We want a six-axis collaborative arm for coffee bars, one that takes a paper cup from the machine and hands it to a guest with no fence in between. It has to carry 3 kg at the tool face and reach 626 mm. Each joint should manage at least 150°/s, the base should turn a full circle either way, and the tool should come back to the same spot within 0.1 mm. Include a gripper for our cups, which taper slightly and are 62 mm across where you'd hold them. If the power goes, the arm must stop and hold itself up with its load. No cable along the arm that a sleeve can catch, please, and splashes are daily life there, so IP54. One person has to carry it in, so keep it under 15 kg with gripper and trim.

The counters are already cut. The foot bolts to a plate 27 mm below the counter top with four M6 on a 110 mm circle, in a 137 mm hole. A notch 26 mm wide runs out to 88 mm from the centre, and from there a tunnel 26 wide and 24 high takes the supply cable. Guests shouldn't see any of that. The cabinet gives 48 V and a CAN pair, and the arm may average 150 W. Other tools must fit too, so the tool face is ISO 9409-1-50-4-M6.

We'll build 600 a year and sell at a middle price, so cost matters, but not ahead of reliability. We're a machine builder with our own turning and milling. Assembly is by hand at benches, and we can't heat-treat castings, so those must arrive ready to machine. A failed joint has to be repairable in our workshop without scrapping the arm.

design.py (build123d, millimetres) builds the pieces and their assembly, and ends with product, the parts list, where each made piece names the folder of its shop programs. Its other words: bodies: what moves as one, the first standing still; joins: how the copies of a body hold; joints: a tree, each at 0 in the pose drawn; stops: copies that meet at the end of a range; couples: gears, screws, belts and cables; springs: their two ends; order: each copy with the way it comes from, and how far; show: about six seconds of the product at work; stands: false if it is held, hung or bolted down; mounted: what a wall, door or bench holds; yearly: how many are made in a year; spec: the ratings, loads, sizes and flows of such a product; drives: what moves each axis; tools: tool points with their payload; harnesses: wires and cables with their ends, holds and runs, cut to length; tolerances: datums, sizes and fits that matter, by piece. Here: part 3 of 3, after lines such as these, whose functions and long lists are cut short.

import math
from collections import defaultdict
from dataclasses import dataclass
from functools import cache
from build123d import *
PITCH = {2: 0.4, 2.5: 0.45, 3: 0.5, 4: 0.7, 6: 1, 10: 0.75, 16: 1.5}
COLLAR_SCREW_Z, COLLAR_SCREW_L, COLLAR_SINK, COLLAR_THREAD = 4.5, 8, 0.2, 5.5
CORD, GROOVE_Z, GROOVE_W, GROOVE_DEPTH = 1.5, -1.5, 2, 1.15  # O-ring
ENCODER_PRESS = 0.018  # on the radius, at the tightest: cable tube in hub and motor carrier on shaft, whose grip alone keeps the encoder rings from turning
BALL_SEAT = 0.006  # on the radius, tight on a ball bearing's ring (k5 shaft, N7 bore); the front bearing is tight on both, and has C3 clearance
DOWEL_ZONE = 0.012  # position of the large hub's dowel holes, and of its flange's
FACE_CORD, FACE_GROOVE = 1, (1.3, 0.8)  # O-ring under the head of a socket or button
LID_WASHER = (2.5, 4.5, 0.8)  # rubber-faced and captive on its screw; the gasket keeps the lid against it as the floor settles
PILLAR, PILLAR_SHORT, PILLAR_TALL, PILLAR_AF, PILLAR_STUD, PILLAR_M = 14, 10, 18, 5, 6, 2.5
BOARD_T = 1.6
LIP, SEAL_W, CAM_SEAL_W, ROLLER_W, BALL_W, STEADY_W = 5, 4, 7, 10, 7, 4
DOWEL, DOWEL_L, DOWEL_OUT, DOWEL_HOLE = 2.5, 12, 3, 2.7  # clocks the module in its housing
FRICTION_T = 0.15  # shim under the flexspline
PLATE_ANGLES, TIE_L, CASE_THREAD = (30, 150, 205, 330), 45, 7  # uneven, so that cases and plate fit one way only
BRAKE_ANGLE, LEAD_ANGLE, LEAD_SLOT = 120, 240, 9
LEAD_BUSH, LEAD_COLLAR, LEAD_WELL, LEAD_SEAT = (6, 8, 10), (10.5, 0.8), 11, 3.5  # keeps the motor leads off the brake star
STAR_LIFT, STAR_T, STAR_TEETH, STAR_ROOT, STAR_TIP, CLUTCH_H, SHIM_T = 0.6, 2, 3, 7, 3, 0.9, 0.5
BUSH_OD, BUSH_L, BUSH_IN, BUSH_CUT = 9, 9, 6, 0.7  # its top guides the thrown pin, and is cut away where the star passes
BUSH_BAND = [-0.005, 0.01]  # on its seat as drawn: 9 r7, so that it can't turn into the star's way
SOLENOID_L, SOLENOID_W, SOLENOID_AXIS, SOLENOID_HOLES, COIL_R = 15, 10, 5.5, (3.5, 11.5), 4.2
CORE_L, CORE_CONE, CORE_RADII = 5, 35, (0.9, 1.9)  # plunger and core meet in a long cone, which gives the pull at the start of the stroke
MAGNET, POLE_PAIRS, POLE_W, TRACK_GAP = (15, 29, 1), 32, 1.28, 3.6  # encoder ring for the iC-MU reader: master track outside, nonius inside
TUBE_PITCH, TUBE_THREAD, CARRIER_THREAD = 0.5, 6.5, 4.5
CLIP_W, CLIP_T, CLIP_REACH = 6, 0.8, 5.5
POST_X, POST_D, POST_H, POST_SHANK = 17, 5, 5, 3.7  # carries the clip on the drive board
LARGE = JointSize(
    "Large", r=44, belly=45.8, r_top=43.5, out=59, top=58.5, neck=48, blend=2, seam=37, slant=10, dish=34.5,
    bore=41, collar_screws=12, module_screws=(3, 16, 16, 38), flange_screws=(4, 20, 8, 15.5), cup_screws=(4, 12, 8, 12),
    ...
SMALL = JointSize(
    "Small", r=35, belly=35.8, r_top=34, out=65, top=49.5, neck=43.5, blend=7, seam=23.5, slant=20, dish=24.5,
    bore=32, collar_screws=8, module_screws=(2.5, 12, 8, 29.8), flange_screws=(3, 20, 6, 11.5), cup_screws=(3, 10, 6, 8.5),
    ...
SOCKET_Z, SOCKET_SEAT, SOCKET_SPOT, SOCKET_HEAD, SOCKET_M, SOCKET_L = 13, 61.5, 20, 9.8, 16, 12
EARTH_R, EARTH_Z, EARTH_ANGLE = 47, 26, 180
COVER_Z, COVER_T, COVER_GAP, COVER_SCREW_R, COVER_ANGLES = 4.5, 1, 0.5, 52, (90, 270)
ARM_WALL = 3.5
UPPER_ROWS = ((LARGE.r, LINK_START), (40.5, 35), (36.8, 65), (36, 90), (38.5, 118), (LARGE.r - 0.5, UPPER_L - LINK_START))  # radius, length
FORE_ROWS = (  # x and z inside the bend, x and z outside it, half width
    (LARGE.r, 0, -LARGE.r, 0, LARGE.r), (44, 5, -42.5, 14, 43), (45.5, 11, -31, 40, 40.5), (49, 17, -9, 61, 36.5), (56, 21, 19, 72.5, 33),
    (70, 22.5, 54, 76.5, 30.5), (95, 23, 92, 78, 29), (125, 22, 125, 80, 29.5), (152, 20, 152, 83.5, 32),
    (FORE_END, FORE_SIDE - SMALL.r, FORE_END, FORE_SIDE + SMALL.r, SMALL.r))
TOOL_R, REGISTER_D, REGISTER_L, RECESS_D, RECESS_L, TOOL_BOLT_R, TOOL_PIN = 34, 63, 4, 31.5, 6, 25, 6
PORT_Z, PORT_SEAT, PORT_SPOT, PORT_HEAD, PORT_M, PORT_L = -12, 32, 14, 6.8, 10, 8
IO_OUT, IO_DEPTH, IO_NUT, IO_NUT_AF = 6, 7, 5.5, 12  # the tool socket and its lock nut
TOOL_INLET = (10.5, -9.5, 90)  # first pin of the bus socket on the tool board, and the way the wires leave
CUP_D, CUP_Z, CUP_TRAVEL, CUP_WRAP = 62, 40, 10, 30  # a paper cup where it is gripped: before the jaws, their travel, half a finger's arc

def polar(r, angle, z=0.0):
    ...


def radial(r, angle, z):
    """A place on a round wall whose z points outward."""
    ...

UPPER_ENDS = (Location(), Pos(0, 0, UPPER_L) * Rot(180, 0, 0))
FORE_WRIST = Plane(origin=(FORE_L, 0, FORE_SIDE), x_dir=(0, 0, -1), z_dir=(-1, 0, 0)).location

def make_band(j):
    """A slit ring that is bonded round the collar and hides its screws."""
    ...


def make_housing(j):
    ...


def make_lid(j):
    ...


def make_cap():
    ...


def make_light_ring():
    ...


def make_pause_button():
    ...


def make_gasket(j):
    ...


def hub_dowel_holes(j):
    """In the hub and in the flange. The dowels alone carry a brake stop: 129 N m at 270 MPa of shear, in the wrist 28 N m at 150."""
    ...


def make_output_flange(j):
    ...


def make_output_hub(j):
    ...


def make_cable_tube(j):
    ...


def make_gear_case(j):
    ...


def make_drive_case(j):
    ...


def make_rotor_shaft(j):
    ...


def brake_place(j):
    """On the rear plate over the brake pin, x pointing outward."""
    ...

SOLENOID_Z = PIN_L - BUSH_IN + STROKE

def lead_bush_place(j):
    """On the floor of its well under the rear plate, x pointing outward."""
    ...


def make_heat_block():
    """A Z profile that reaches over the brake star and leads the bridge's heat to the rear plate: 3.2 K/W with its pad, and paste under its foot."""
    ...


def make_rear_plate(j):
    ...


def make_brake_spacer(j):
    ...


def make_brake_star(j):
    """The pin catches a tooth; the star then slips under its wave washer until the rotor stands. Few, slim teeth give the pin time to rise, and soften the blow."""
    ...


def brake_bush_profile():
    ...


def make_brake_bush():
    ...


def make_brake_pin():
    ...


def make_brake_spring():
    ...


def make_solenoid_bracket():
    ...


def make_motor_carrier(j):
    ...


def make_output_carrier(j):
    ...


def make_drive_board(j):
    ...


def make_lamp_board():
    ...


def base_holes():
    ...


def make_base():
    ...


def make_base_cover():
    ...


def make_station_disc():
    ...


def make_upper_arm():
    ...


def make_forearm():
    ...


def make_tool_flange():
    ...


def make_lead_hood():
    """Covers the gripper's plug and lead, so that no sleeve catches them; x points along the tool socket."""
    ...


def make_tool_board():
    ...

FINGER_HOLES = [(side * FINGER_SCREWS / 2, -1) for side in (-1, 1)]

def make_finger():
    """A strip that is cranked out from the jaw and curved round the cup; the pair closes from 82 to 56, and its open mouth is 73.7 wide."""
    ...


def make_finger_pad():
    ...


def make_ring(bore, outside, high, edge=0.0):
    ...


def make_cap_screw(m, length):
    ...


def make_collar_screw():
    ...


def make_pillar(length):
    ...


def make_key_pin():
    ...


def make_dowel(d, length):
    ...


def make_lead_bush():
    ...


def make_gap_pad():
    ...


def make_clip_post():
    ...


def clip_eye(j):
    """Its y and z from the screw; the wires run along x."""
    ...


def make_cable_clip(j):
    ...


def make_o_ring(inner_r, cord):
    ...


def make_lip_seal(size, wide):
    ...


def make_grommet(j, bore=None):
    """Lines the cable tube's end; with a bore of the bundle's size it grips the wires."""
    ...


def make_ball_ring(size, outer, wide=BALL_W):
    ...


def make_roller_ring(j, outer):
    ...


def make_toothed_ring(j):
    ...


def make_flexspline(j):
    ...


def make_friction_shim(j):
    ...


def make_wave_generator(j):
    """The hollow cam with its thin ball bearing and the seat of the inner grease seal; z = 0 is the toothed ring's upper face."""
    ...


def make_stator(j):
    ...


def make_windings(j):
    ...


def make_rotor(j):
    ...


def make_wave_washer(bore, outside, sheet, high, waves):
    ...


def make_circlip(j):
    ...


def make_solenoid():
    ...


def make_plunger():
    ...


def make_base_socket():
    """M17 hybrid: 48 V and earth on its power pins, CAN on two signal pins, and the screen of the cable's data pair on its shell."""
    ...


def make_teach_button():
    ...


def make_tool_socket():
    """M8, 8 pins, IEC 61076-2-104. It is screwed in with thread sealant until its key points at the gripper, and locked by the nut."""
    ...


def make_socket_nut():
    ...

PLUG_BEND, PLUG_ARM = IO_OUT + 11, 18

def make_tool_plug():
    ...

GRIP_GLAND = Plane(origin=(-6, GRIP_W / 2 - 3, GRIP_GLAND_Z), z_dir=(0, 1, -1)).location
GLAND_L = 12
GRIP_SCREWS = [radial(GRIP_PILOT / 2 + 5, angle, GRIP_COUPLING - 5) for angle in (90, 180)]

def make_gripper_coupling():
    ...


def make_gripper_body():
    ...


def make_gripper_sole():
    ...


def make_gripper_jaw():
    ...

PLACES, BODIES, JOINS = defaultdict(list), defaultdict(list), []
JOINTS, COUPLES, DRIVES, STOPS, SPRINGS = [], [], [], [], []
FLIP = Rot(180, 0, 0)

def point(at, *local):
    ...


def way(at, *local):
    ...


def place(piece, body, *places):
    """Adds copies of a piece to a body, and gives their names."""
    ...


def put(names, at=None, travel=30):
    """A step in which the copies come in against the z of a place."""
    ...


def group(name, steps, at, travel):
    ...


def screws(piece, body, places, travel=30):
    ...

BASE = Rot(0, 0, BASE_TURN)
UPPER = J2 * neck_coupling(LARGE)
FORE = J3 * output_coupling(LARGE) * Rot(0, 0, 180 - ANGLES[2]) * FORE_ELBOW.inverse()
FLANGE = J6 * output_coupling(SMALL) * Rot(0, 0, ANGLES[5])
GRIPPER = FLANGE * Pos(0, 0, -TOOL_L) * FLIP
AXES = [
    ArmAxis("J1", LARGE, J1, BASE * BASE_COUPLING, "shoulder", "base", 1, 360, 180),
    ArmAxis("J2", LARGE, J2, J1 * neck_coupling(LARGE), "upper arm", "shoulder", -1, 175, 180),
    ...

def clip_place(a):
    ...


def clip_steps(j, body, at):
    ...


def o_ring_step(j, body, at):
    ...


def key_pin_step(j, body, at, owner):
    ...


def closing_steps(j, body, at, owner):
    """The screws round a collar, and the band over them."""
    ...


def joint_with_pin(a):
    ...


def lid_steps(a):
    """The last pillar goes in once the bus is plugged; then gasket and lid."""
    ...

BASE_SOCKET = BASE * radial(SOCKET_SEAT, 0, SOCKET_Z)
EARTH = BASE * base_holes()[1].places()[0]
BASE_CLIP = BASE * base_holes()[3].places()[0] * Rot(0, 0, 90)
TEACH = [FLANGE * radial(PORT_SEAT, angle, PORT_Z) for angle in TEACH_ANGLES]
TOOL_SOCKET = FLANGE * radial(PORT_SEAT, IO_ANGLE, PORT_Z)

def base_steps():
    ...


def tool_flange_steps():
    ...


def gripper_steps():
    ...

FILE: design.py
def arm_order():
    """From the base outward: each spigot into its collar, then the lids, then the gripper."""
    one, two, three, four, five, six = AXES
    elbow_end, wrist_end = UPPER * UPPER_ENDS[1], FORE * FORE_WRIST
    return [
        *base_steps(),
        *group("J1 joint", joint_with_pin(one), one.collar, 30), *closing_steps(LARGE, "base", one.collar, "Base-1"),
        *clip_steps(LARGE, "base", BASE_CLIP), *clip_steps(LARGE, "shoulder", clip_place(one)),  # once the base lead is threaded up from the open foot
        *group("J2 joint", joint_with_pin(two), two.collar, 30), *closing_steps(LARGE, "shoulder", two.collar, "Large housing-1"),
        *group("upper link", [put(place("Upper arm", "upper arm", UPPER)), o_ring_step(LARGE, "upper arm", UPPER), o_ring_step(LARGE, "upper arm", elbow_end)], UPPER, 30),
        *closing_steps(LARGE, "upper arm", UPPER, "Large housing-2"),
        *group("J3 joint", joint_with_pin(three), elbow_end * FLIP, 30), *closing_steps(LARGE, "upper arm", elbow_end, "Large housing-3"),
        *group("lower link", [put(place("Forearm", "forearm", FORE)), key_pin_step(LARGE, "forearm", three.collar, "Forearm-1"), o_ring_step(SMALL, "forearm", wrist_end)], three.collar * FLIP, 30),
        *closing_steps(LARGE, "forearm", three.collar, "Forearm-1"),
        *group("J4 joint", joint_with_pin(four), wrist_end * FLIP, 30), *closing_steps(SMALL, "forearm", wrist_end, "Small housing-1"),
        *group("J5 joint", joint_with_pin(five), four.collar * FLIP, 30), *closing_steps(SMALL, "wrist 1", four.collar, "Small housing-2"),
        *group("J6 joint", joint_with_pin(six), five.collar * FLIP, 30), *closing_steps(SMALL, "wrist 2", five.collar, "Small housing-3"),
        *group("tool end", tool_flange_steps(), FLANGE * FLIP, 30), *closing_steps(SMALL, "tool", FLANGE, "Tool flange-1"),
        *[step for a in AXES for step in lid_steps(a)],
        put(place("Base cover", "base", BASE * Pos(0, 0, COVER_Z - COVER_T)), BASE * FLIP),
        screws("Cover screw", "base", [BASE * p for p in base_holes()[2].places(-COVER_T)]),
        *gripper_steps(),
    ]


ORDER = arm_order()


# ================================================================ wiring
CROSSING, BASE_CROSSING = {LARGE: (26, 132), SMALL: (27, 128)}, 225  # free lengths from plug to clip, and from clip to grip


def on_board(a, ref):
    end = {"board": f"{a.size.name} drive board-{AXES.index(a) % 3 + 1}", "ref": ref}
    return end | {"out": way(a.at, *polar(1, a.size.sockets[ref == "J2"][2]))} if ref in ("J1", "J2") else end


def threaded(end):
    """Its housing goes on once the crimped wires are through."""
    return end | {"fitted_in_place": True}


def lead(copy, at, **more):
    """Wires that come with a bought part and leave it along the place's z."""
    return {"on": copy, "by": "lead", "at": point(at), "out": way(at), "row": way(at, 0, 1, 0), **more}


def clip_hold(j, number, at):
    clip = f"{j.name} cable clip-{number}"
    return {"by": clip, "after": clip, "at": point(at, 0, *clip_eye(j)), "along": way(at, 1, 0, 0)}


def tape_hold(copy, at):
    return {"by": "tape", "on": copy, "at": point(at), "along": way(at)}


def crossing(a):
    """Holds and run of the bus through a joint: from the drive board over its clip, down the hollow shaft to a grip on the output. Its long lay and no jacket let it take the turn."""
    j, (low, high) = a.size, a.size.z_tube
    loop, length = CROSSING[j]
    down = [point(a.at, 7, 0, high + 5.5), point(a.at, 0, 0, high), point(a.at, 0, 0, low + 10)]
    bush = f"{j.name} cable grip-{AXES.index(a) % 3 + (j is SMALL)}"
    grip = {"by": bush, "after": bush, "at": point(a.at, 0, 0, low + 1.5), "along": way(a.at)}
    if a is AXES[0]:  # its thicker wires twist on down to a clip in the base
        grip, length, down = clip_hold(j, 1, BASE_CLIP), BASE_CROSSING, [*down, point(BASE, 2, 4, 52), point(BASE, 22, 16, 36)]
    holds = {"clip": clip_hold(j, AXES.index(a) % 3 + 1 + (j is LARGE), clip_place(a)), "grip": grip}
    return holds, ["a", loop, point(a.at, POST_X + 9, 6, j.z_board + 7), "clip", length, *down, "grip"]


def neck_way(a, to_tube):
    """From the drive board through its notch and past the module into the neck."""
    j = a.size
    over = [(j.bore - 10, -5, j.z_board + 6), (j.bore - 5, 0, j.z_board), (j.bore - 2, 0, j.z_plate + 5)]
    onward = [(j.bore + 3.5, 0, j.z_plate - 3), (j.neck - 3, 0, 5)] if to_tube else [(j.neck + 5, 0, j.z_plate)]
    return [point(a.at, *p) for p in over + onward]


def bus(name, after, first, second, via, gauge, amps, pins="1234", **more_holds):
    """48 V and CAN from one node to the next, twisted as a star quad with CANH opposite CANL; if the first is an axis, they begin by crossing it."""
    cores = (("+48V", gauge, "red", amps), ("GND", gauge, "black", amps), ("CANH", 26, "yellow", 0.05), ("CANL", 26, "green", 0.05))
    holds, runs, start = {}, [], "a"
    if first in AXES:
        (holds, *runs), first, start = crossing(first), threaded(on_board(first, "J1")) | {"keyed": "label OUT"}, "grip"
    rail = ">".join(dict.fromkeys("NECK" if end.get("ref") == "J2" else "+48V" for end in (first, second)))
    return {"name": name, "after": after, "ends": {"a": first, "b": second}, "holds": holds | more_holds, "runs": [{"via": run, "cover": "twisted"} for run in (*runs, [start, *via, "b"])],
            "wires": [[net if k else rail, f"a.{k + 1}", f"b.{pins[k]}", f"AWG{size} flex PTFE {colour}", load] for k, (net, size, colour, load) in enumerate(cores)]}

def bus_harnesses():
    """Each joint comes to the arm with its bus in it. The tail is fed through the next neck as the coupling closes, and plugged under that joint's lid: there the two part again."""
    one, two, three, four, five, six = AXES
    neck, inlet = (lambda a: on_board(a, "J2")), lead("Base socket-1", BASE_SOCKET * Pos(0, 0, -SOCKET_L) * FLIP, pitch=2.4)
    base = bus("Base lead", "@J1 joint", one, inlet, [75, point(BASE, 27, -16, 30), point(BASE, 20, -8, 19), point(BASE, 32, 0, 13)], 20, 4, "12AB")
    base["ends"]["earth"] = {"on": "Earth screw-1", "by": "ring M4", "at": point(EARTH), "out": way(BASE, *polar(-1, EARTH_ANGLE)), "row": way(EARTH)}
    base["runs"].append(["b", 92, point(BASE, 10, 12, 17), "earth"])
    base["wires"].append(["PE", "b.PE", "earth.1", "0.75 mm2 green-yellow"])
    waist, along = min(UPPER_ROWS)
    forearm = [point(FORE, (x0 + x1) / 2, 0, (z0 + z1) / 2) for x0, z0, x1, z1, _ in FORE_ROWS[1:6]]
    throat_x, throat_z = ((FORE_ROWS[6][k] + FORE_ROWS[7][k]) / 2 for k in (0, 1))
    tool = {"board": "Tool board-1", "ref": "J1", "out": way(FLANGE, *polar(1, TOOL_INLET[2]))}
    service_loop = [point(FLANGE, *p) for p in ((4, -5, -4), (0, -14, -4), (-13, -7, -3), (-13, 8, -3), (-3, 16, -4), (6, 13, -11))]  # lets the tool flange come 80 off
    return [
        base,
        bus("Shoulder bus", "Large output flange-2", two, neck(one) | {"after": "@J2 joint"}, [85, *neck_way(one, True)[::-1]], 20, 3.5),
        bus("Upper arm bus", "@upper link", neck(two), threaded(neck(three)) | {"after": "@J3 joint"},
            [150, *neck_way(two, False), "tape", 122, *neck_way(three, False)[::-1]], 20, 3, tape=tape_hold("Upper arm-1", UPPER * Pos(ARM_WALL + 1.5 - waist, 0, along))),
        bus("Forearm bus", "Large output flange-3", three, neck(four) | {"after": "@J4 joint"}, [150, *forearm, "tape", 150, *neck_way(four, False)[::-1]], 22, 2,
            tape=tape_hold("Forearm-1", FORE * Pos(throat_x, 0, throat_z + ARM_WALL + 1.5) * Rot(0, 90, 0)) | {"after": "@lower link"}),
        bus("Wrist 1 bus", "Small output flange-1", four, neck(five) | {"after": "@J5 joint"}, [70, *neck_way(five, True)[::-1]], 24, 1.5),
        bus("Wrist 2 bus", "Small output flange-2", five, neck(six) | {"after": "@J6 joint"}, [75, *neck_way(six, True)[::-1]], 24, 1),
        bus("Tool bus", "Small output flange-3", six, tool, [100, *service_loop], 24, 0.5),
    ]


def straight(name, after, first, second, length, via, cores):
    """Wires from pin to like pin; cores: net, wire, amps."""
    return {"name": name, "after": after, "ends": {"a": first, "b": second}, "runs": [{"via": ["a", length, *via, "b"], "dressed": True}],
            "wires": [[net, f"a.{k + 1}", f"b.{k + 1}", wire, amps] for k, (net, wire, amps) in enumerate(cores)]}


def module_harnesses(a):
    j, k, step = a.size, AXES.index(a), f"@{a.name} board"
    gauge, amps, motor_length = (18, 7.2, 39) if j is LARGE else (22, 2.2, 53)
    tails = a.at * Rot(0, 0, LEAD_ANGLE) * Pos(j.lead_r, 0, j.z_leads)
    socket = threaded(on_board(a, "J3")) | ({"amps": 8.5, "mm2": 0.82} if j is LARGE else {})  # the large one takes contacts for AWG18
    loop = [] if j is LARGE else [point(tails, 0, 0, j.z_board - j.z_leads + 10), point(tails, -0.5, -6, j.z_board - j.z_leads + 15.5)]
    bush, coil = a.at * lead_bush_place(j), a.at * brake_place(j) * Pos(1 - COIL_R, 0, SOLENOID_Z + SOLENOID_L)
    rise = [point(bush, 0, 0, z) for z in (0, LEAD_BUSH[2], LEAD_SEAT + PILLAR)]
    motor = straight(f"{a.name} motor leads", step, lead(f"{j.name} windings-{k % 3 + 1}", tails, pitch=2.4), socket, motor_length,
                     rise + loop, [(phase, f"AWG{gauge} silicone {colour}", amps) for phase, colour in zip("UVW", ("brown", "black", "grey"))])
    if j is LARGE:  # the winding's thermistor comes up through the same bush, to the outer pins of a three-way plug that doesn't fit the brake's socket
        motor["ends"]["a"]["pins"] = {str(pin + 1): point(tails, *p) for pin, p in enumerate(((0, -2.4), (0, 0), (0, 2.4), (-1.5, 1.2), (-1.5, -1.2)))}
        motor["ends"]["c"] = on_board(a, "J5")
        motor["runs"].append({"via": ["a", 44, *rise, point(bush, -3, 0, LEAD_SEAT + PILLAR + 11), "c"], "dressed": True})
        motor["wires"] += [[*wire, "AWG30 PTFE white", 0.001] for wire in (("T_MOTOR", "a.4", "c.1"), ("GND", "a.5", "c.3"))]
    return [
        motor,
        straight(f"{a.name} brake leads", step, lead(f"Solenoid-{k + 1}", coil, pitch=1.2), on_board(a, "J4"), 17,
                 [], [("+12V", "AWG28 PTFE red", 0.2), ("BRAKE", "AWG28 PTFE blue", 0.2)]),
    ]


def tool_harnesses():
    fine = lambda nets, colours, amps: [(net, f"AWG28 silicone {colour}", amps) for net, colour in zip(nets, colours)]
    inside, board = Pos(0, 0, -PORT_L) * FLIP, lambda ref: {"board": "Tool board-1", "ref": ref}
    nets, colours = ("+24V", "DI1", "DI2", "DO1", "DO2", "AI1", "AI2", "GND"), ("white", "brown", "green", "yellow", "grey", "pink", "blue", "red")
    plug, gland = TOOL_SOCKET * radial(PLUG_ARM, 0, PLUG_BEND), GRIPPER * GRIP_GLAND * Pos(0, 0, GLAND_L)
    return [
        straight("Lamp lead", "@J6 board", on_board(AXES[-1], "J5"), {"board": "Lamp board-1", "ref": "J1", "after": "Lamp board-1"}, 22, [],
                 fine(("+12V", "GND", "RED", "GREEN", "BLUE", "KEY"), ("orange", "black", "red", "green", "blue", "white"), 0.1)),
        *[straight(f"Teach lead {k + 1}", "Tool socket-1", lead(f"Teach button-{k + 1}", at * inside, pitch=1.2), board(f"J{k + 3}"), 18, [point(at * inside, -4, 0, 8)],
                   fine((f"KEY{k + 1}", "GND"), ("white", "black"), 0.01)) for k, at in enumerate(TEACH)],
        straight("Tool socket leads", "Tool socket-1", lead("Tool socket-1", TOOL_SOCKET * inside, pitch=1), board("J2"), 17, [point(TOOL_SOCKET * inside, -4, 0, 9)], fine(nets, colours, 0.4)),
        {"name": "Gripper cable", "after": "Tool plug-1",
         "ends": {"plug": {"on": "Tool socket-1", "drawn": "Tool plug-1", "by": "M8 8", "at": point(plug), "out": way(plug)}, "gland": lead("Gripper body-1", gland)},
         "runs": [["plug", 49, "gland"]],
         "cables": [{"kind": "6x0.14 cable", "d": 4.2, "from": "plug", "to": "gland",
                     "cores": [[nets[pin], str(pin + 1), str(k + 1), colours[pin], 0.4] for k, pin in enumerate((0, 1, 2, 3, 4, 7))]}]},
    ]


# ================================================================ the pieces
# The castings are solution treated and aged to T6 before they are machined
RED, SILVER, ALU, CAST, STEEL = "#b01c42 paint", "#d2d5d6 paint", "aluminium 6061-T6", "aluminium A356", "alloy steel 42CrMo4"


def made(name, material, finish, **more):
    return {name: {"folder": name.lower().replace(" ", "_"), "material": material, "finish": finish, **more}}


def bought(unit, material, finish, grams, **more):
    return {"bought": unit, "material": material, "finish": finish, "grams": grams, **more}


def cap_screw(m, length, *_):
    return {"bought": f"ISO4762 M{m}x{length}"}


def thread(male, d, start, end, pitch=None):
    return {"male": male, "d": d, "pitch": pitch or PITCH[d], "from": list(start), "to": list(end)}


def pillar(length, grams):
    return bought(f"male-female hexagon standoff M2.5 x {length} + 6, 5 across flats, brass", "brass", "brass", grams,
                  threads=[thread(True, PILLAR_M, (0, 0, 0), (0, 0, -PILLAR_STUD)), thread(False, PILLAR_M, (0, 0, length), (0, 0, length - PILLAR_STUD))])


def ring_grams(bore, outside, sheet, *_):
    return round(0.0062 * (outside**2 - bore**2) * sheet, 1)


def joint_pieces(j, gear, gear_grams, motor, motor_grams, roller, roller_grams, front, front_grams, rear, steady, steady_grams, preload, clutch):
    n, by = j.name, lambda sizes: " x ".join(f"{v:g}" for v in sizes)
    pieces = {}
    for piece, material, finish in (
        ("housing", CAST, RED), ("lid", "PC-ABS", SILVER), ("gasket", "foam", "light grey rubber"), ("output flange", "aluminium 7075-T6", "anodised aluminium"),
        ("output hub", STEEL, "steel"), ("cable tube", "stainless steel 304", "stainless steel"), ("gear case", ALU, "aluminium"), ("drive case", ALU, "aluminium"),
        ("rotor shaft", STEEL, "steel"), ("rear plate", ALU, "aluminium"), ("brake spacer", "phosphor bronze", "bronze"),
        ("brake star", "spring steel", "blackened steel"), ("motor carrier", "steel C45", "steel"), ("output carrier", ALU, "aluminium"), ("drive board", "FR4", "green"),
    ):
        pieces |= made(f"{n} {piece}", material, finish)
    for piece, male, length in (("cable tube", True, TUBE_THREAD), ("output carrier", False, CARRIER_THREAD)):
        pieces[f"{n} {piece}"]["threads"] = [thread(male, 2 * j.tube_end_r, (0, 0, j.z_tube[1]), (0, 0, j.z_tube[1] - length), TUBE_PITCH)]
    return pieces | made(f"{n} band", "PC-ABS", SILVER, flexible=True) | {
        f"{n} toothed ring": bought(gear, "cast iron", "grey steel", gear_grams[0]),
        f"{n} flexspline": bought(gear, "alloy steel", "bright steel", gear_grams[1]),
        f"{n} wave generator": bought(gear, "bearing steel", "bright steel", gear_grams[2]),
        f"{n} friction shim": bought(f"diamond-coated friction shim {by((j.gear[6] + 0.5, j.gear[4], FRICTION_T))}", "steel", "nickel", ring_grams(j.gear[6], j.gear[4], FRICTION_T)),
        f"{n} stator": bought(motor, "laminated silicon steel", "steel", motor_grams[0]),
        f"{n} windings": bought(motor, "copper, potted", "copper", motor_grams[1]),
        f"{n} rotor": bought(motor, "steel ring with neodymium magnets", "nickel", motor_grams[2]),
        f"{n} roller bearing outer": bought(roller, "bearing steel", "ground steel", roller_grams[0]),
        f"{n} roller bearing inner": bought(roller, "bearing steel", "ground steel", roller_grams[1]),
        **{f"{n} front bearing {ring}": bought(f"sealed ball bearing {front} C3, {by((*j.front, BALL_W))}", "bearing steel", "ground steel", grams)
           for ring, grams in zip(("outer", "inner"), front_grams)},
        **{f"{n} rear bearing {ring}": {"bought": f"BEARING {rear}"} for ring in ("outer", "inner")},
        **{f"{n} steady bearing {ring}": bought(f"sealed ball bearing {steady}, {by((*j.steady, STEADY_W))}", "bearing steel", "ground steel", grams)
           for ring, grams in zip(("outer", "inner"), steady_grams)},
        f"{n} preload washer": bought(f"wave spring washer {by(j.preload[:3])}, {preload} N", "spring steel", "bright steel", ring_grams(*j.preload), flexible=True),
        f"{n} clutch washer": bought(f"wave spring washer {by(j.clutch[:3])}, {clutch} N", "spring steel", "bright steel", ring_grams(*j.clutch), flexible=True),
        f"{n} shim": bought(f"shim ring DIN 988 {by((j.rear[0], j.clutch[1], SHIM_T))}", "steel", "bright steel", 1),
        f"{n} circlip": bought(f"shaft circlip DIN 471 {by((j.rear[0], j.circlip[1]))}", "spring steel", "blackened spring steel", 1, flexible=True),
        f"{n} lip seal": bought(f"rotary shaft seal {by((*j.seal, SEAL_W))}, NBR", "rubber NBR", "black rubber", 3),
        f"{n} cam seal": bought(f"rotary shaft seal {by((*j.cam_seal, CAM_SEAL_W))}, NBR, without spring", "rubber NBR", "black rubber", round(ring_grams(*j.cam_seal, CAM_SEAL_W) / 5)),
        f"{n} O ring": {"bought": f"ORING {2 * (j.nose - GROOVE_DEPTH) - 0.2:g}x{CORD}"},
        f"{n} grommet": bought(f"rubber cable bush for a {j.tube_bore} mm hole", "rubber EPDM", "black rubber", 0.2),
        f"{n} cable grip": bought(f"slit rubber strain relief bush for a {j.tube_bore} mm hole, grips {j.bundle}", "rubber EPDM", "black rubber", 0.4),
        f"{n} cable clip": bought(f"cushioned P-clip, {CLIP_W} wide, grips {j.bundle}", "rubber EPDM on steel", "black rubber", 0.5),
        f"{n} hub dowel": bought("hardened dowel pin {} m6 x {}, steel, ISO 8734".format(*j.hub_dowels), "steel", "ground steel", ring_grams(0, *j.hub_dowels)),
        f"{n} module screw": cap_screw(*j.module_screws),
        f"{n} flange screw": cap_screw(*j.flange_screws),
        f"{n} flexspline screw": cap_screw(*j.cup_screws),
    }


SOLENOID = f"push solenoid with captive plunger and {CORE_CONE} degree cone pole, 30 ohm, 12 V at 25% duty, 1.2 W continuous, frame 15 x 10 x 10, stroke 3, hot 1.5 N seated and 0.5 N at the start"
GRIPPER_UNIT = "electric parallel gripper actuator 24 V, 0.4 A, 50 N, self-locking screw drive, stroke 2 x 13, for ISO 9409-1-50-4-M6"
PORT_THREAD = thread(True, PORT_M, (0, 0, 0), (0, 0, -PORT_L))
SCREWS = {"Plate screw": (2.5, TIE_L), "Cam screw": LARGE.cam_screws[:2], "Toothed ring screw": LARGE.ring_screws[:2], "Solenoid screw": (2, 3), "Bracket screw": (2, 5),
          "Lid screw": (2.5, 8), "Cap screw": (2.5, 8), "Earth screw": (4, 8), "Cover screw": (3, 8), "Tool bolt": (6, 12), "Gripper screw": (4, 12), "Finger screw": (3, 8),
          "Clip screw": (2.5, 6), "Board screw": (2.5, 6), "Heat block screw": (2.5, 8)}
PIECES = {
    **made("Base", CAST, SILVER), **made("Station disc", "PC-ABS", "#4c4f50 plastic"), **made("Upper arm", CAST, SILVER), **made("Forearm", CAST, SILVER),
    **joint_pieces(LARGE, "strain wave reducer, high-torque cup component set 20 with hollow cam, 100 to 1, 52 N m", (130, 56, 90),
                   "frameless torque motor 70 x 10, bore 40, 0.75 N m, 48 V, with 10k thermistor", (89, 103, 72),
                   "crossed roller bearing 40 x 65 x 10, one-piece rings, preloaded, 10.6 kN", (93, 67), 6805, (14, 8), 6804, 6701, (2, 1.1), 140, 210),
    **joint_pieces(SMALL, "strain wave reducer, cup component set 14 with hollow cam, 100 to 1, 7.8 N m", (45, 18, 33),
                   "frameless torque motor 50 x 8, bore 26, 0.25 N m, 48 V", (40, 43, 33),
                   "crossed roller bearing 30 x 55 x 10, one-piece rings, preloaded, 8.36 kN", (71, 49), 6804, (11, 7), 6903, 6700, (1.2, 0.7), 95, 55),
    **made("Brake bush", "phosphor bronze", "bronze"), **made("Brake pin", STEEL, "steel"), **made("Brake spring", "spring steel", "steel"),
    **made("Solenoid bracket", "stainless steel 304", "stainless steel"), **made("Base cover", "stainless steel 304", "stainless steel"),
    **made("Cap", "PC-ABS", SILVER), **made("Light ring", "PC", "#7df0b0 plastic"), **made("Pause button", "silicone", "#39445c plastic"),
    **made("Lamp board", "FR4", "green"), **made("Tool board", "FR4", "green"), **made("Tool flange", ALU, "anodised aluminium"),
    **made("Lead hood", "PC-ABS", "#2b282e plastic"), **made("Finger", "stainless steel 304", "stainless steel"), **made("Finger pad", "rubber NBR", "black rubber"), **made("Heat block", "aluminium 6063-T6", "aluminium"),
    "Thermal pad": bought("thermal pad 15 x 17 x 2.5, 6 W/mK, very soft, insulating, self-adhesive", "silicone", "grey rubber", 2),
    "Lid washer": bought("sealing washer 2.5 x 4.5 x 0.8, self-retaining, faced with nitrile on both sides", "stainless steel 304", "black", 0.05),
    "Solenoid": bought(SOLENOID, "zinc steel", "zinc steel", 7, threads=[thread(False, 2, (SOLENOID_AXIS, 0, z), (SOLENOID_AXIS - 2.7, 0, z)) for z in SOLENOID_HOLES]),
    "Solenoid plunger": bought(SOLENOID, "nickel-plated steel", "steel", 1.3),
    "Encoder ring": bought(f"magnetic encoder ring 15 x 29 x 1, axial nonius tracks, {POLE_PAIRS} and {POLE_PAIRS - 1} pole pairs, poles {POLE_W} wide", "bonded ferrite on steel", "dark grey", 2.5),
    "Lead bush": bought("insulating shoulder bush 6 x 8 x 10", "pa66", "white plastic", 0.3),
    "Clip post": bought(f"broaching standoff M2.5 x {POST_H} for circuit boards", "steel", "zinc steel", 0.6, threads=[thread(False, PILLAR_M, (0, 0, POST_H), (0, 0, 0.1 - BOARD_T))]),
    "Pillar": pillar(PILLAR, 2.6), "Short pillar": pillar(PILLAR_SHORT, 1.8), "Tall pillar": pillar(PILLAR_TALL, 3.3),
    "Module dowel": {"bought": f"ISO2338 {DOWEL}x{DOWEL_L}"},
    "Key pin": bought("spring pin ISO 8752 2 x 6", "spring steel", "blackened steel", 0.1),
    "Collar screw": {"bought": f"ISO10642 M3x{COLLAR_SCREW_L}"},
    **{name: cap_screw(*size) for name, size in SCREWS.items()},
    "Base socket": bought("circular connector M17 hybrid, 3 power pins and earth 630 V 14 A, 5 signal pins, screened, panel, with leads", "brass, nickel plated", "nickel", 32,
                          threads=[thread(True, SOCKET_M, (0, 0, 0), (0, 0, -SOCKET_L))]),
    "Teach button": bought("panel push button 10 mm, momentary, short, sealed, with leads", "stainless steel 304", "stainless steel", 4, threads=[PORT_THREAD]),
    "Tool socket": bought("circular connector M8 A, 8 pins, panel, positionable, 30 V, 1.5 A, with leads", "brass, nickel plated", "nickel", 5,
                          threads=[thread(True, PORT_M, (0, 0, IO_OUT), (0, 0, -PORT_L)), thread(False, 8, (0, 0, IO_OUT), (0, 0, IO_OUT - IO_DEPTH), 1)]),
    "Socket nut": bought("sealing lock nut M10 x 0.75, 12 across flats", "brass, nickel plated", "nickel", 2.5, threads=[thread(False, PORT_M, (0, 0, IO_NUT), (0, 0, FACE_GROOVE[1]))]),
    "Tool plug": bought("circular cable plug M8 A, 8 pins, angled, 30 V, 1.5 A", "pa66", "black plastic", 5, threads=[thread(True, 8, (0, 0, IO_OUT), (0, 0, 0), 1)]),
    "Socket O ring": {"bought": f"ORING {SOCKET_M}x{FACE_CORD}"}, "Port O ring": {"bought": f"ORING {PORT_M}x{FACE_CORD}"},
    "Tool pin": {"bought": f"ISO2338 {TOOL_PIN}x{2 * TOOL_PIN}"},
    "Gripper coupling": bought("gripper coupling plate for ISO 9409-1-50-4-M6", "aluminium", "#2b282e paint", 85),
    "Gripper body": bought(GRIPPER_UNIT, "aluminium", "#2b282e paint", 400, threads=[thread(False, 4, point(at, 0, 0, -5), point(at, 0, 0, -14)) for at in GRIP_SCREWS]),
    "Gripper sole": bought(GRIPPER_UNIT, "aluminium", "aluminium", 39),
    "Gripper jaw": bought(GRIPPER_UNIT, "steel", "blackened steel", 13, threads=[thread(False, 3, (*p, 0), (*p, -6)) for p in FINGER_HOLES]),
}


def fit(r, z, size):
    return {"at": [r, 0, z], "size": size}


def encoder_fits(j):
    """The two press fits under the encoder rings are tight over their whole bands."""
    z_hub, z_carrier, shaft = j.z_ledge, j.z_end - STEADY_W / 2, j.rear[0] / 2 + BALL_SEAT
    return {f"{j.name} output hub": [fit(j.tube_end_r, z_hub, "H7")], f"{j.name} cable tube": [fit(j.tube_end_r + ENCODER_PRESS, z_hub, "h6")],
            f"{j.name} motor carrier": [fit(shaft - ENCODER_PRESS, z_carrier, "H7")], f"{j.name} rotor shaft": [fit(shaft, z_carrier, "h5")]}


def tolerances():
    features = defaultdict(list, encoder_fits(LARGE) | encoder_fits(SMALL))
    features["Brake bush"].append(fit(max(p[0] for p in brake_bush_profile()), BUSH_IN / 2, BUSH_BAND))
    for piece, holes in zip(("Large output hub", "Large output flange"), hub_dowel_holes(LARGE)):
        features[piece] += [{"at": point(at), "size": "H7", "position": DOWEL_ZONE} for at in holes.places(holes.depth / 2)]
    return {piece: {"features": listed} for piece, listed in features.items()}


def copies(piece, shape):
    return [at * shape for at in PLACES[piece]]


if __name__ == "__main__":
    assembly = Compound(children=[
        *copies("Base", make_base()),  # Base
        *copies("Base cover", make_base_cover()),  # Base cover
        *copies("Station disc", make_station_disc()),  # Station disc
        *copies("Upper arm", make_upper_arm()),  # Upper arm
        *copies("Forearm", make_forearm()),  # Forearm
        *copies("Cap", make_cap()),  # Cap
        *copies("Light ring", make_light_ring()),  # Light ring
        *copies("Pause button", make_pause_button()),  # Pause button
        *copies("Lamp board", make_lamp_board()),  # Lamp board
        *copies("Tool flange", make_tool_flange()),  # Tool flange
        *copies("Tool board", make_tool_board()),  # Tool board
        *copies("Lead hood", make_lead_hood()),  # Lead hood
        *copies("Finger", make_finger()),  # Finger
        *copies("Finger pad", make_finger_pad()),  # Finger pad
        *copies("Brake bush", make_brake_bush()),  # Brake bush
        *copies("Brake pin", make_brake_pin()),  # Brake pin
        *copies("Brake spring", make_brake_spring()),  # Brake spring
        *copies("Solenoid bracket", make_solenoid_bracket()),  # Solenoid bracket
        *copies("Heat block", make_heat_block()),  # Heat block
        *copies("Large housing", make_housing(LARGE)),  # Large housing
        *copies("Large lid", make_lid(LARGE)),  # Large lid
        *copies("Large gasket", make_gasket(LARGE)),  # Large gasket
        *copies("Large band", make_band(LARGE)),  # Large band
        *copies("Large output flange", make_output_flange(LARGE)),  # Large output flange
        *copies("Large output hub", make_output_hub(LARGE)),  # Large output hub
        *copies("Large cable tube", make_cable_tube(LARGE)),  # Large cable tube
        *copies("Large gear case", make_gear_case(LARGE)),  # Large gear case
        *copies("Large drive case", make_drive_case(LARGE)),  # Large drive case
        *copies("Large rotor shaft", make_rotor_shaft(LARGE)),  # Large rotor shaft
        *copies("Large rear plate", make_rear_plate(LARGE)),  # Large rear plate
        *copies("Large brake spacer", make_brake_spacer(LARGE)),  # Large brake spacer
        *copies("Large brake star", make_brake_star(LARGE)),  # Large brake star
        *copies("Large motor carrier", make_motor_carrier(LARGE)),  # Large motor carrier
        *copies("Large output carrier", make_output_carrier(LARGE)),  # Large output carrier
        *copies("Large drive board", make_drive_board(LARGE)),  # Large drive board
        *copies("Large toothed ring", make_toothed_ring(LARGE)),  # Large toothed ring
        *copies("Large flexspline", make_flexspline(LARGE)),  # Large flexspline
        *copies("Large friction shim", make_friction_shim(LARGE)),  # Large friction shim
        *copies("Large wave generator", make_wave_generator(LARGE)),  # Large wave generator
        *copies("Large stator", make_stator(LARGE)),  # Large stator
        *copies("Large windings", make_windings(LARGE)),  # Large windings
        *copies("Large rotor", make_rotor(LARGE)),  # Large rotor
        *copies("Large circlip", make_circlip(LARGE)),  # Large circlip
        *copies("Large lip seal", make_lip_seal(LARGE.seal, SEAL_W)),  # Large lip seal
        *copies("Large cam seal", make_lip_seal(LARGE.cam_seal, CAM_SEAL_W)),  # Large cam seal
        *copies("Large O ring", make_o_ring(LARGE.nose - GROOVE_DEPTH, CORD)),  # Large O ring
        *copies("Large grommet", make_grommet(LARGE)),  # Large grommet
        *copies("Large cable grip", make_grommet(LARGE, LARGE.bundle)),  # Large cable grip
        *copies("Large cable clip", make_cable_clip(LARGE)),  # Large cable clip
        *copies("Large roller bearing outer", make_roller_ring(LARGE, outer=True)),  # Large roller bearing outer
        *copies("Large front bearing outer", make_ball_ring(LARGE.front, outer=True)),  # Large front bearing outer
        *copies("Large rear bearing outer", make_ball_ring(LARGE.rear, outer=True)),  # Large rear bearing outer
        *copies("Large roller bearing inner", make_roller_ring(LARGE, outer=False)),  # Large roller bearing inner
        *copies("Large front bearing inner", make_ball_ring(LARGE.front, outer=False)),  # Large front bearing inner
        *copies("Large rear bearing inner", make_ball_ring(LARGE.rear, outer=False)),  # Large rear bearing inner
        *copies("Large preload washer", make_wave_washer(*LARGE.preload)),  # Large preload washer
        *copies("Large clutch washer", make_wave_washer(*LARGE.clutch)),  # Large clutch washer
        *copies("Large shim", make_ring(LARGE.rear[0] + 0.1, LARGE.clutch[1], SHIM_T)),  # Large shim
        *copies("Large steady bearing outer", make_ball_ring(LARGE.steady, outer=True, wide=STEADY_W)),  # Large steady bearing outer
        *copies("Large steady bearing inner", make_ball_ring(LARGE.steady, outer=False, wide=STEADY_W)),  # Large steady bearing inner
        *copies("Large hub dowel", make_dowel(*LARGE.hub_dowels[:2])),  # Large hub dowel
        *copies("Large module screw", make_cap_screw(*LARGE.module_screws[:2])),  # Large module screw
        *copies("Large flange screw", make_cap_screw(*LARGE.flange_screws[:2])),  # Large flange screw
        *copies("Large flexspline screw", make_cap_screw(*LARGE.cup_screws[:2])),  # Large flexspline screw
        *copies("Small housing", make_housing(SMALL)),  # Small housing
        *copies("Small lid", make_lid(SMALL)),  # Small lid
        *copies("Small gasket", make_gasket(SMALL)),  # Small gasket
        *copies("Small band", make_band(SMALL)),  # Small band
        *copies("Small output flange", make_output_flange(SMALL)),  # Small output flange
        *copies("Small output hub", make_output_hub(SMALL)),  # Small output hub
        *copies("Small cable tube", make_cable_tube(SMALL)),  # Small cable tube
        *copies("Small gear case", make_gear_case(SMALL)),  # Small gear case
        *copies("Small drive case", make_drive_case(SMALL)),  # Small drive case
        *copies("Small rotor shaft", make_rotor_shaft(SMALL)),  # Small rotor shaft
        *copies("Small rear plate", make_rear_plate(SMALL)),  # Small rear plate
        *copies("Small brake spacer", make_brake_spacer(SMALL)),  # Small brake spacer
        *copies("Small brake star", make_brake_star(SMALL)),  # Small brake star
        *copies("Small motor carrier", make_motor_carrier(SMALL)),  # Small motor carrier
        *copies("Small output carrier", make_output_carrier(SMALL)),  # Small output carrier
        *copies("Small drive board", make_drive_board(SMALL)),  # Small drive board
        *copies("Small toothed ring", make_toothed_ring(SMALL)),  # Small toothed ring
        *copies("Small flexspline", make_flexspline(SMALL)),  # Small flexspline
        *copies("Small friction shim", make_friction_shim(SMALL)),  # Small friction shim
        *copies("Small wave generator", make_wave_generator(SMALL)),  # Small wave generator
        *copies("Small stator", make_stator(SMALL)),  # Small stator
        *copies("Small windings", make_windings(SMALL)),  # Small windings
        *copies("Small rotor", make_rotor(SMALL)),  # Small rotor
        *copies("Small circlip", make_circlip(SMALL)),  # Small circlip
        *copies("Small lip seal", make_lip_seal(SMALL.seal, SEAL_W)),  # Small lip seal
        *copies("Small cam seal", make_lip_seal(SMALL.cam_seal, CAM_SEAL_W)),  # Small cam seal
        *copies("Small O ring", make_o_ring(SMALL.nose - GROOVE_DEPTH, CORD)),  # Small O ring
        *copies("Small grommet", make_grommet(SMALL)),  # Small grommet
        *copies("Small cable grip", make_grommet(SMALL, SMALL.bundle)),  # Small cable grip
        *copies("Small cable clip", make_cable_clip(SMALL)),  # Small cable clip
        *copies("Small roller bearing outer", make_roller_ring(SMALL, outer=True)),  # Small roller bearing outer
        *copies("Small front bearing outer", make_ball_ring(SMALL.front, outer=True)),  # Small front bearing outer
        *copies("Small rear bearing outer", make_ball_ring(SMALL.rear, outer=True)),  # Small rear bearing outer
        *copies("Small roller bearing inner", make_roller_ring(SMALL, outer=False)),  # Small roller bearing inner
        *copies("Small front bearing inner", make_ball_ring(SMALL.front, outer=False)),  # Small front bearing inner
        *copies("Small rear bearing inner", make_ball_ring(SMALL.rear, outer=False)),  # Small rear bearing inner
        *copies("Small preload washer", make_wave_washer(*SMALL.preload)),  # Small preload washer
        *copies("Small clutch washer", make_wave_washer(*SMALL.clutch)),  # Small clutch washer
        *copies("Small shim", make_ring(SMALL.rear[0] + 0.1, SMALL.clutch[1], SHIM_T)),  # Small shim
        *copies("Small steady bearing outer", make_ball_ring(SMALL.steady, outer=True, wide=STEADY_W)),  # Small steady bearing outer
        *copies("Small steady bearing inner", make_ball_ring(SMALL.steady, outer=False, wide=STEADY_W)),  # Small steady bearing inner
        *copies("Small hub dowel", make_dowel(*SMALL.hub_dowels[:2])),  # Small hub dowel
        *copies("Small module screw", make_cap_screw(*SMALL.module_screws[:2])),  # Small module screw
        *copies("Small flange screw", make_cap_screw(*SMALL.flange_screws[:2])),  # Small flange screw
        *copies("Small flexspline screw", make_cap_screw(*SMALL.cup_screws[:2])),  # Small flexspline screw
        *copies("Solenoid", make_solenoid()),  # Solenoid
        *copies("Key pin", make_key_pin()),  # Key pin
        *copies("Collar screw", make_collar_screw()),  # Collar screw
        *copies("Base socket", make_base_socket()),  # Base socket
        *copies("Socket O ring", make_o_ring(SOCKET_M / 2, FACE_CORD)),  # Socket O ring
        *copies("Port O ring", make_o_ring(PORT_M / 2, FACE_CORD)),  # Port O ring
        *copies("Teach button", make_teach_button()),  # Teach button
        *copies("Tool socket", make_tool_socket()),  # Tool socket
        *copies("Socket nut", make_socket_nut()),  # Socket nut
        *copies("Tool plug", make_tool_plug()),  # Tool plug
        *copies("Gripper coupling", make_gripper_coupling()),  # Gripper coupling
        *copies("Gripper body", make_gripper_body()),  # Gripper body
        *copies("Gripper sole", make_gripper_sole()),  # Gripper sole
        *copies("Gripper jaw", make_gripper_jaw()),  # Gripper jaw
        *copies("Solenoid plunger", make_plunger()),  # Solenoid plunger
        *copies("Encoder ring", make_ring(*MAGNET, 0.2)),  # Encoder ring
        *copies("Lead bush", make_lead_bush()),  # Lead bush
        *copies("Thermal pad", make_gap_pad()),  # Thermal pad
        *copies("Lid washer", make_ring(*LID_WASHER)),  # Lid washer
        *copies("Clip post", make_clip_post()),  # Clip post
        *copies("Module dowel", make_dowel(DOWEL, DOWEL_L)),  # Module dowel
        *copies("Short pillar", make_pillar(PILLAR_SHORT)),  # Short pillar
        *copies("Pillar", make_pillar(PILLAR)),  # Pillar
        *copies("Tall pillar", make_pillar(PILLAR_TALL)),  # Tall pillar
        *copies("Tool pin", make_dowel(TOOL_PIN, 2 * TOOL_PIN)),  # Tool pin
        *copies("Plate screw", make_cap_screw(*SCREWS["Plate screw"])),  # Plate screw
        *copies("Cam screw", make_cap_screw(*SCREWS["Cam screw"])),  # Cam screw
        *copies("Toothed ring screw", make_cap_screw(*SCREWS["Toothed ring screw"])),  # Toothed ring screw
        *copies("Solenoid screw", make_cap_screw(*SCREWS["Solenoid screw"])),  # Solenoid screw
        *copies("Bracket screw", make_cap_screw(*SCREWS["Bracket screw"])),  # Bracket screw
        *copies("Lid screw", make_cap_screw(*SCREWS["Lid screw"])),  # Lid screw
        *copies("Cap screw", make_cap_screw(*SCREWS["Cap screw"])),  # Cap screw
        *copies("Earth screw", make_cap_screw(*SCREWS["Earth screw"])),  # Earth screw
        *copies("Cover screw", make_cap_screw(*SCREWS["Cover screw"])),  # Cover screw
        *copies("Tool bolt", make_cap_screw(*SCREWS["Tool bolt"])),  # Tool bolt
        *copies("Gripper screw", make_cap_screw(*SCREWS["Gripper screw"])),  # Gripper screw
        *copies("Clip screw", make_cap_screw(*SCREWS["Clip screw"])),  # Clip screw
        *copies("Board screw", make_cap_screw(*SCREWS["Board screw"])),  # Board screw
        *copies("Heat block screw", make_cap_screw(*SCREWS["Heat block screw"])),  # Heat block screw
        *copies("Finger screw", make_cap_screw(*SCREWS["Finger screw"])),  # Finger screw
    ])

product = {
    "name": "Six-axis collaborative robot arm, 3 kg",
    "yearly": 600,
    "pieces": PIECES,
    "bodies": dict(BODIES),
    "joins": JOINS,
    "joints": JOINTS,
    "couples": COUPLES,
    "drives": DRIVES,
    "stops": STOPS,
    "springs": SPRINGS,
    "tolerances": tolerances(),
    "tools": [{"on": "Tool flange-1", "at": point(GRIPPER), "payload_kg": 3}],

    # Rails: 48 V from the control cabinet at the base socket (3 A mean, 10 A for a second) behind a 6 A thermal breaker, passed with CAN from drive to drive.
    # Slow fuses F1 step down with the wire: 5 A at the neck socket of J1-J3, 3 A at that of J4-J6, 1 A on the tool board.
    # On each drive board: 12 V 1 A for gates, brake and lamps; 5 V 0.2 A for the encoder readers; 3.3 V 0.15 A for logic. On the tool board: 24 V 1 A and 3.3 V.
    # Motors: the bridge Q1-Q6 of the joint's board, socket J3, motor leads; J1-J3 7.2 A (14.4 A peak), J4-J6 2.2 A (5.4 A peak).
    # Braking energy goes back to the cabinet, whose chopper lays a 5 ohm, 200 W resistor across the bus above 53 V, on the arm's side of the contactor.
    # Brakes: Q7, socket J4, brake leads, 0.4 A to release and 0.2 A to hold. Encoders: readers U7 (motor) and U8 (output) on the board itself, without a cable.
    # Heat, J1-J3: thermistor R25 beside the bridge, and the winding's at socket J5 with the motor leads; the drive derates from 90 and 110 C.
    # CAN: twisted all the way from node to node, ended in the cabinet and on the tool board; each node has a 58 V transceiver U3 and a suppressor D3.
    # Lamps and pause button: socket J5 of the last drive, lamp lead. Teach buttons and gripper: tool board, teach leads, tool socket leads, gripper cable.
    # The stop button and its contactor are in the cabinet: they cut the 48 V, and a break contact empties the bus into the same resistor.
    # Under 40 V, more than a motor makes at full speed, each board's 12 V stops: the gates close and the springs throw all six brake pins in. There is no fan.
    "harnesses": [*bus_harnesses(), *[harness for a in AXES for harness in module_harnesses(a)], *tool_harnesses()],
    "order": ORDER,
    "stands": False,
    "mounted": ["Base-1", "Station disc-1"],  # two pins and four M6 bolts hold the foot on a plate in the counter, which closes it; the disc lies in the counter's top
    "show": [
        {"move": {"left jaw": CUP_TRAVEL, "right jaw": CUP_TRAVEL}, "light": True, "seconds": 0.4},
        {"move": {"J2": -20, "J3": -35, "J4": 55}, "seconds": 0.9},
        {"move": {"J1": 95, "J2": 15, "J3": -50, "J4": 35, "J5": 20}, "seconds": 1.3},
        {"move": {"J5": -40, "J6": 100}, "seconds": 0.9},
        {"move": {"J2": 30, "J3": -45, "J4": 15, "J5": 20, "J6": 0}, "seconds": 0.9},
        {"move": {"left jaw": 0, "right jaw": 0}, "seconds": 0.4},
        {"move": {"J1": 40, "J2": -20, "J3": -35, "J4": 55, "J5": 0}, "seconds": 0.9},
        {"move": {"J1": 0, "J2": 0, "J3": 0, "J4": 0}, "seconds": 0.9},
    ],
    "spec": {"grams": 12700, "volts": 48, "watts": 150, "ip": 54, "mates": [["Tool flange-1", "PCD 50"], ["Base-1", "PCD 110"]]},
}
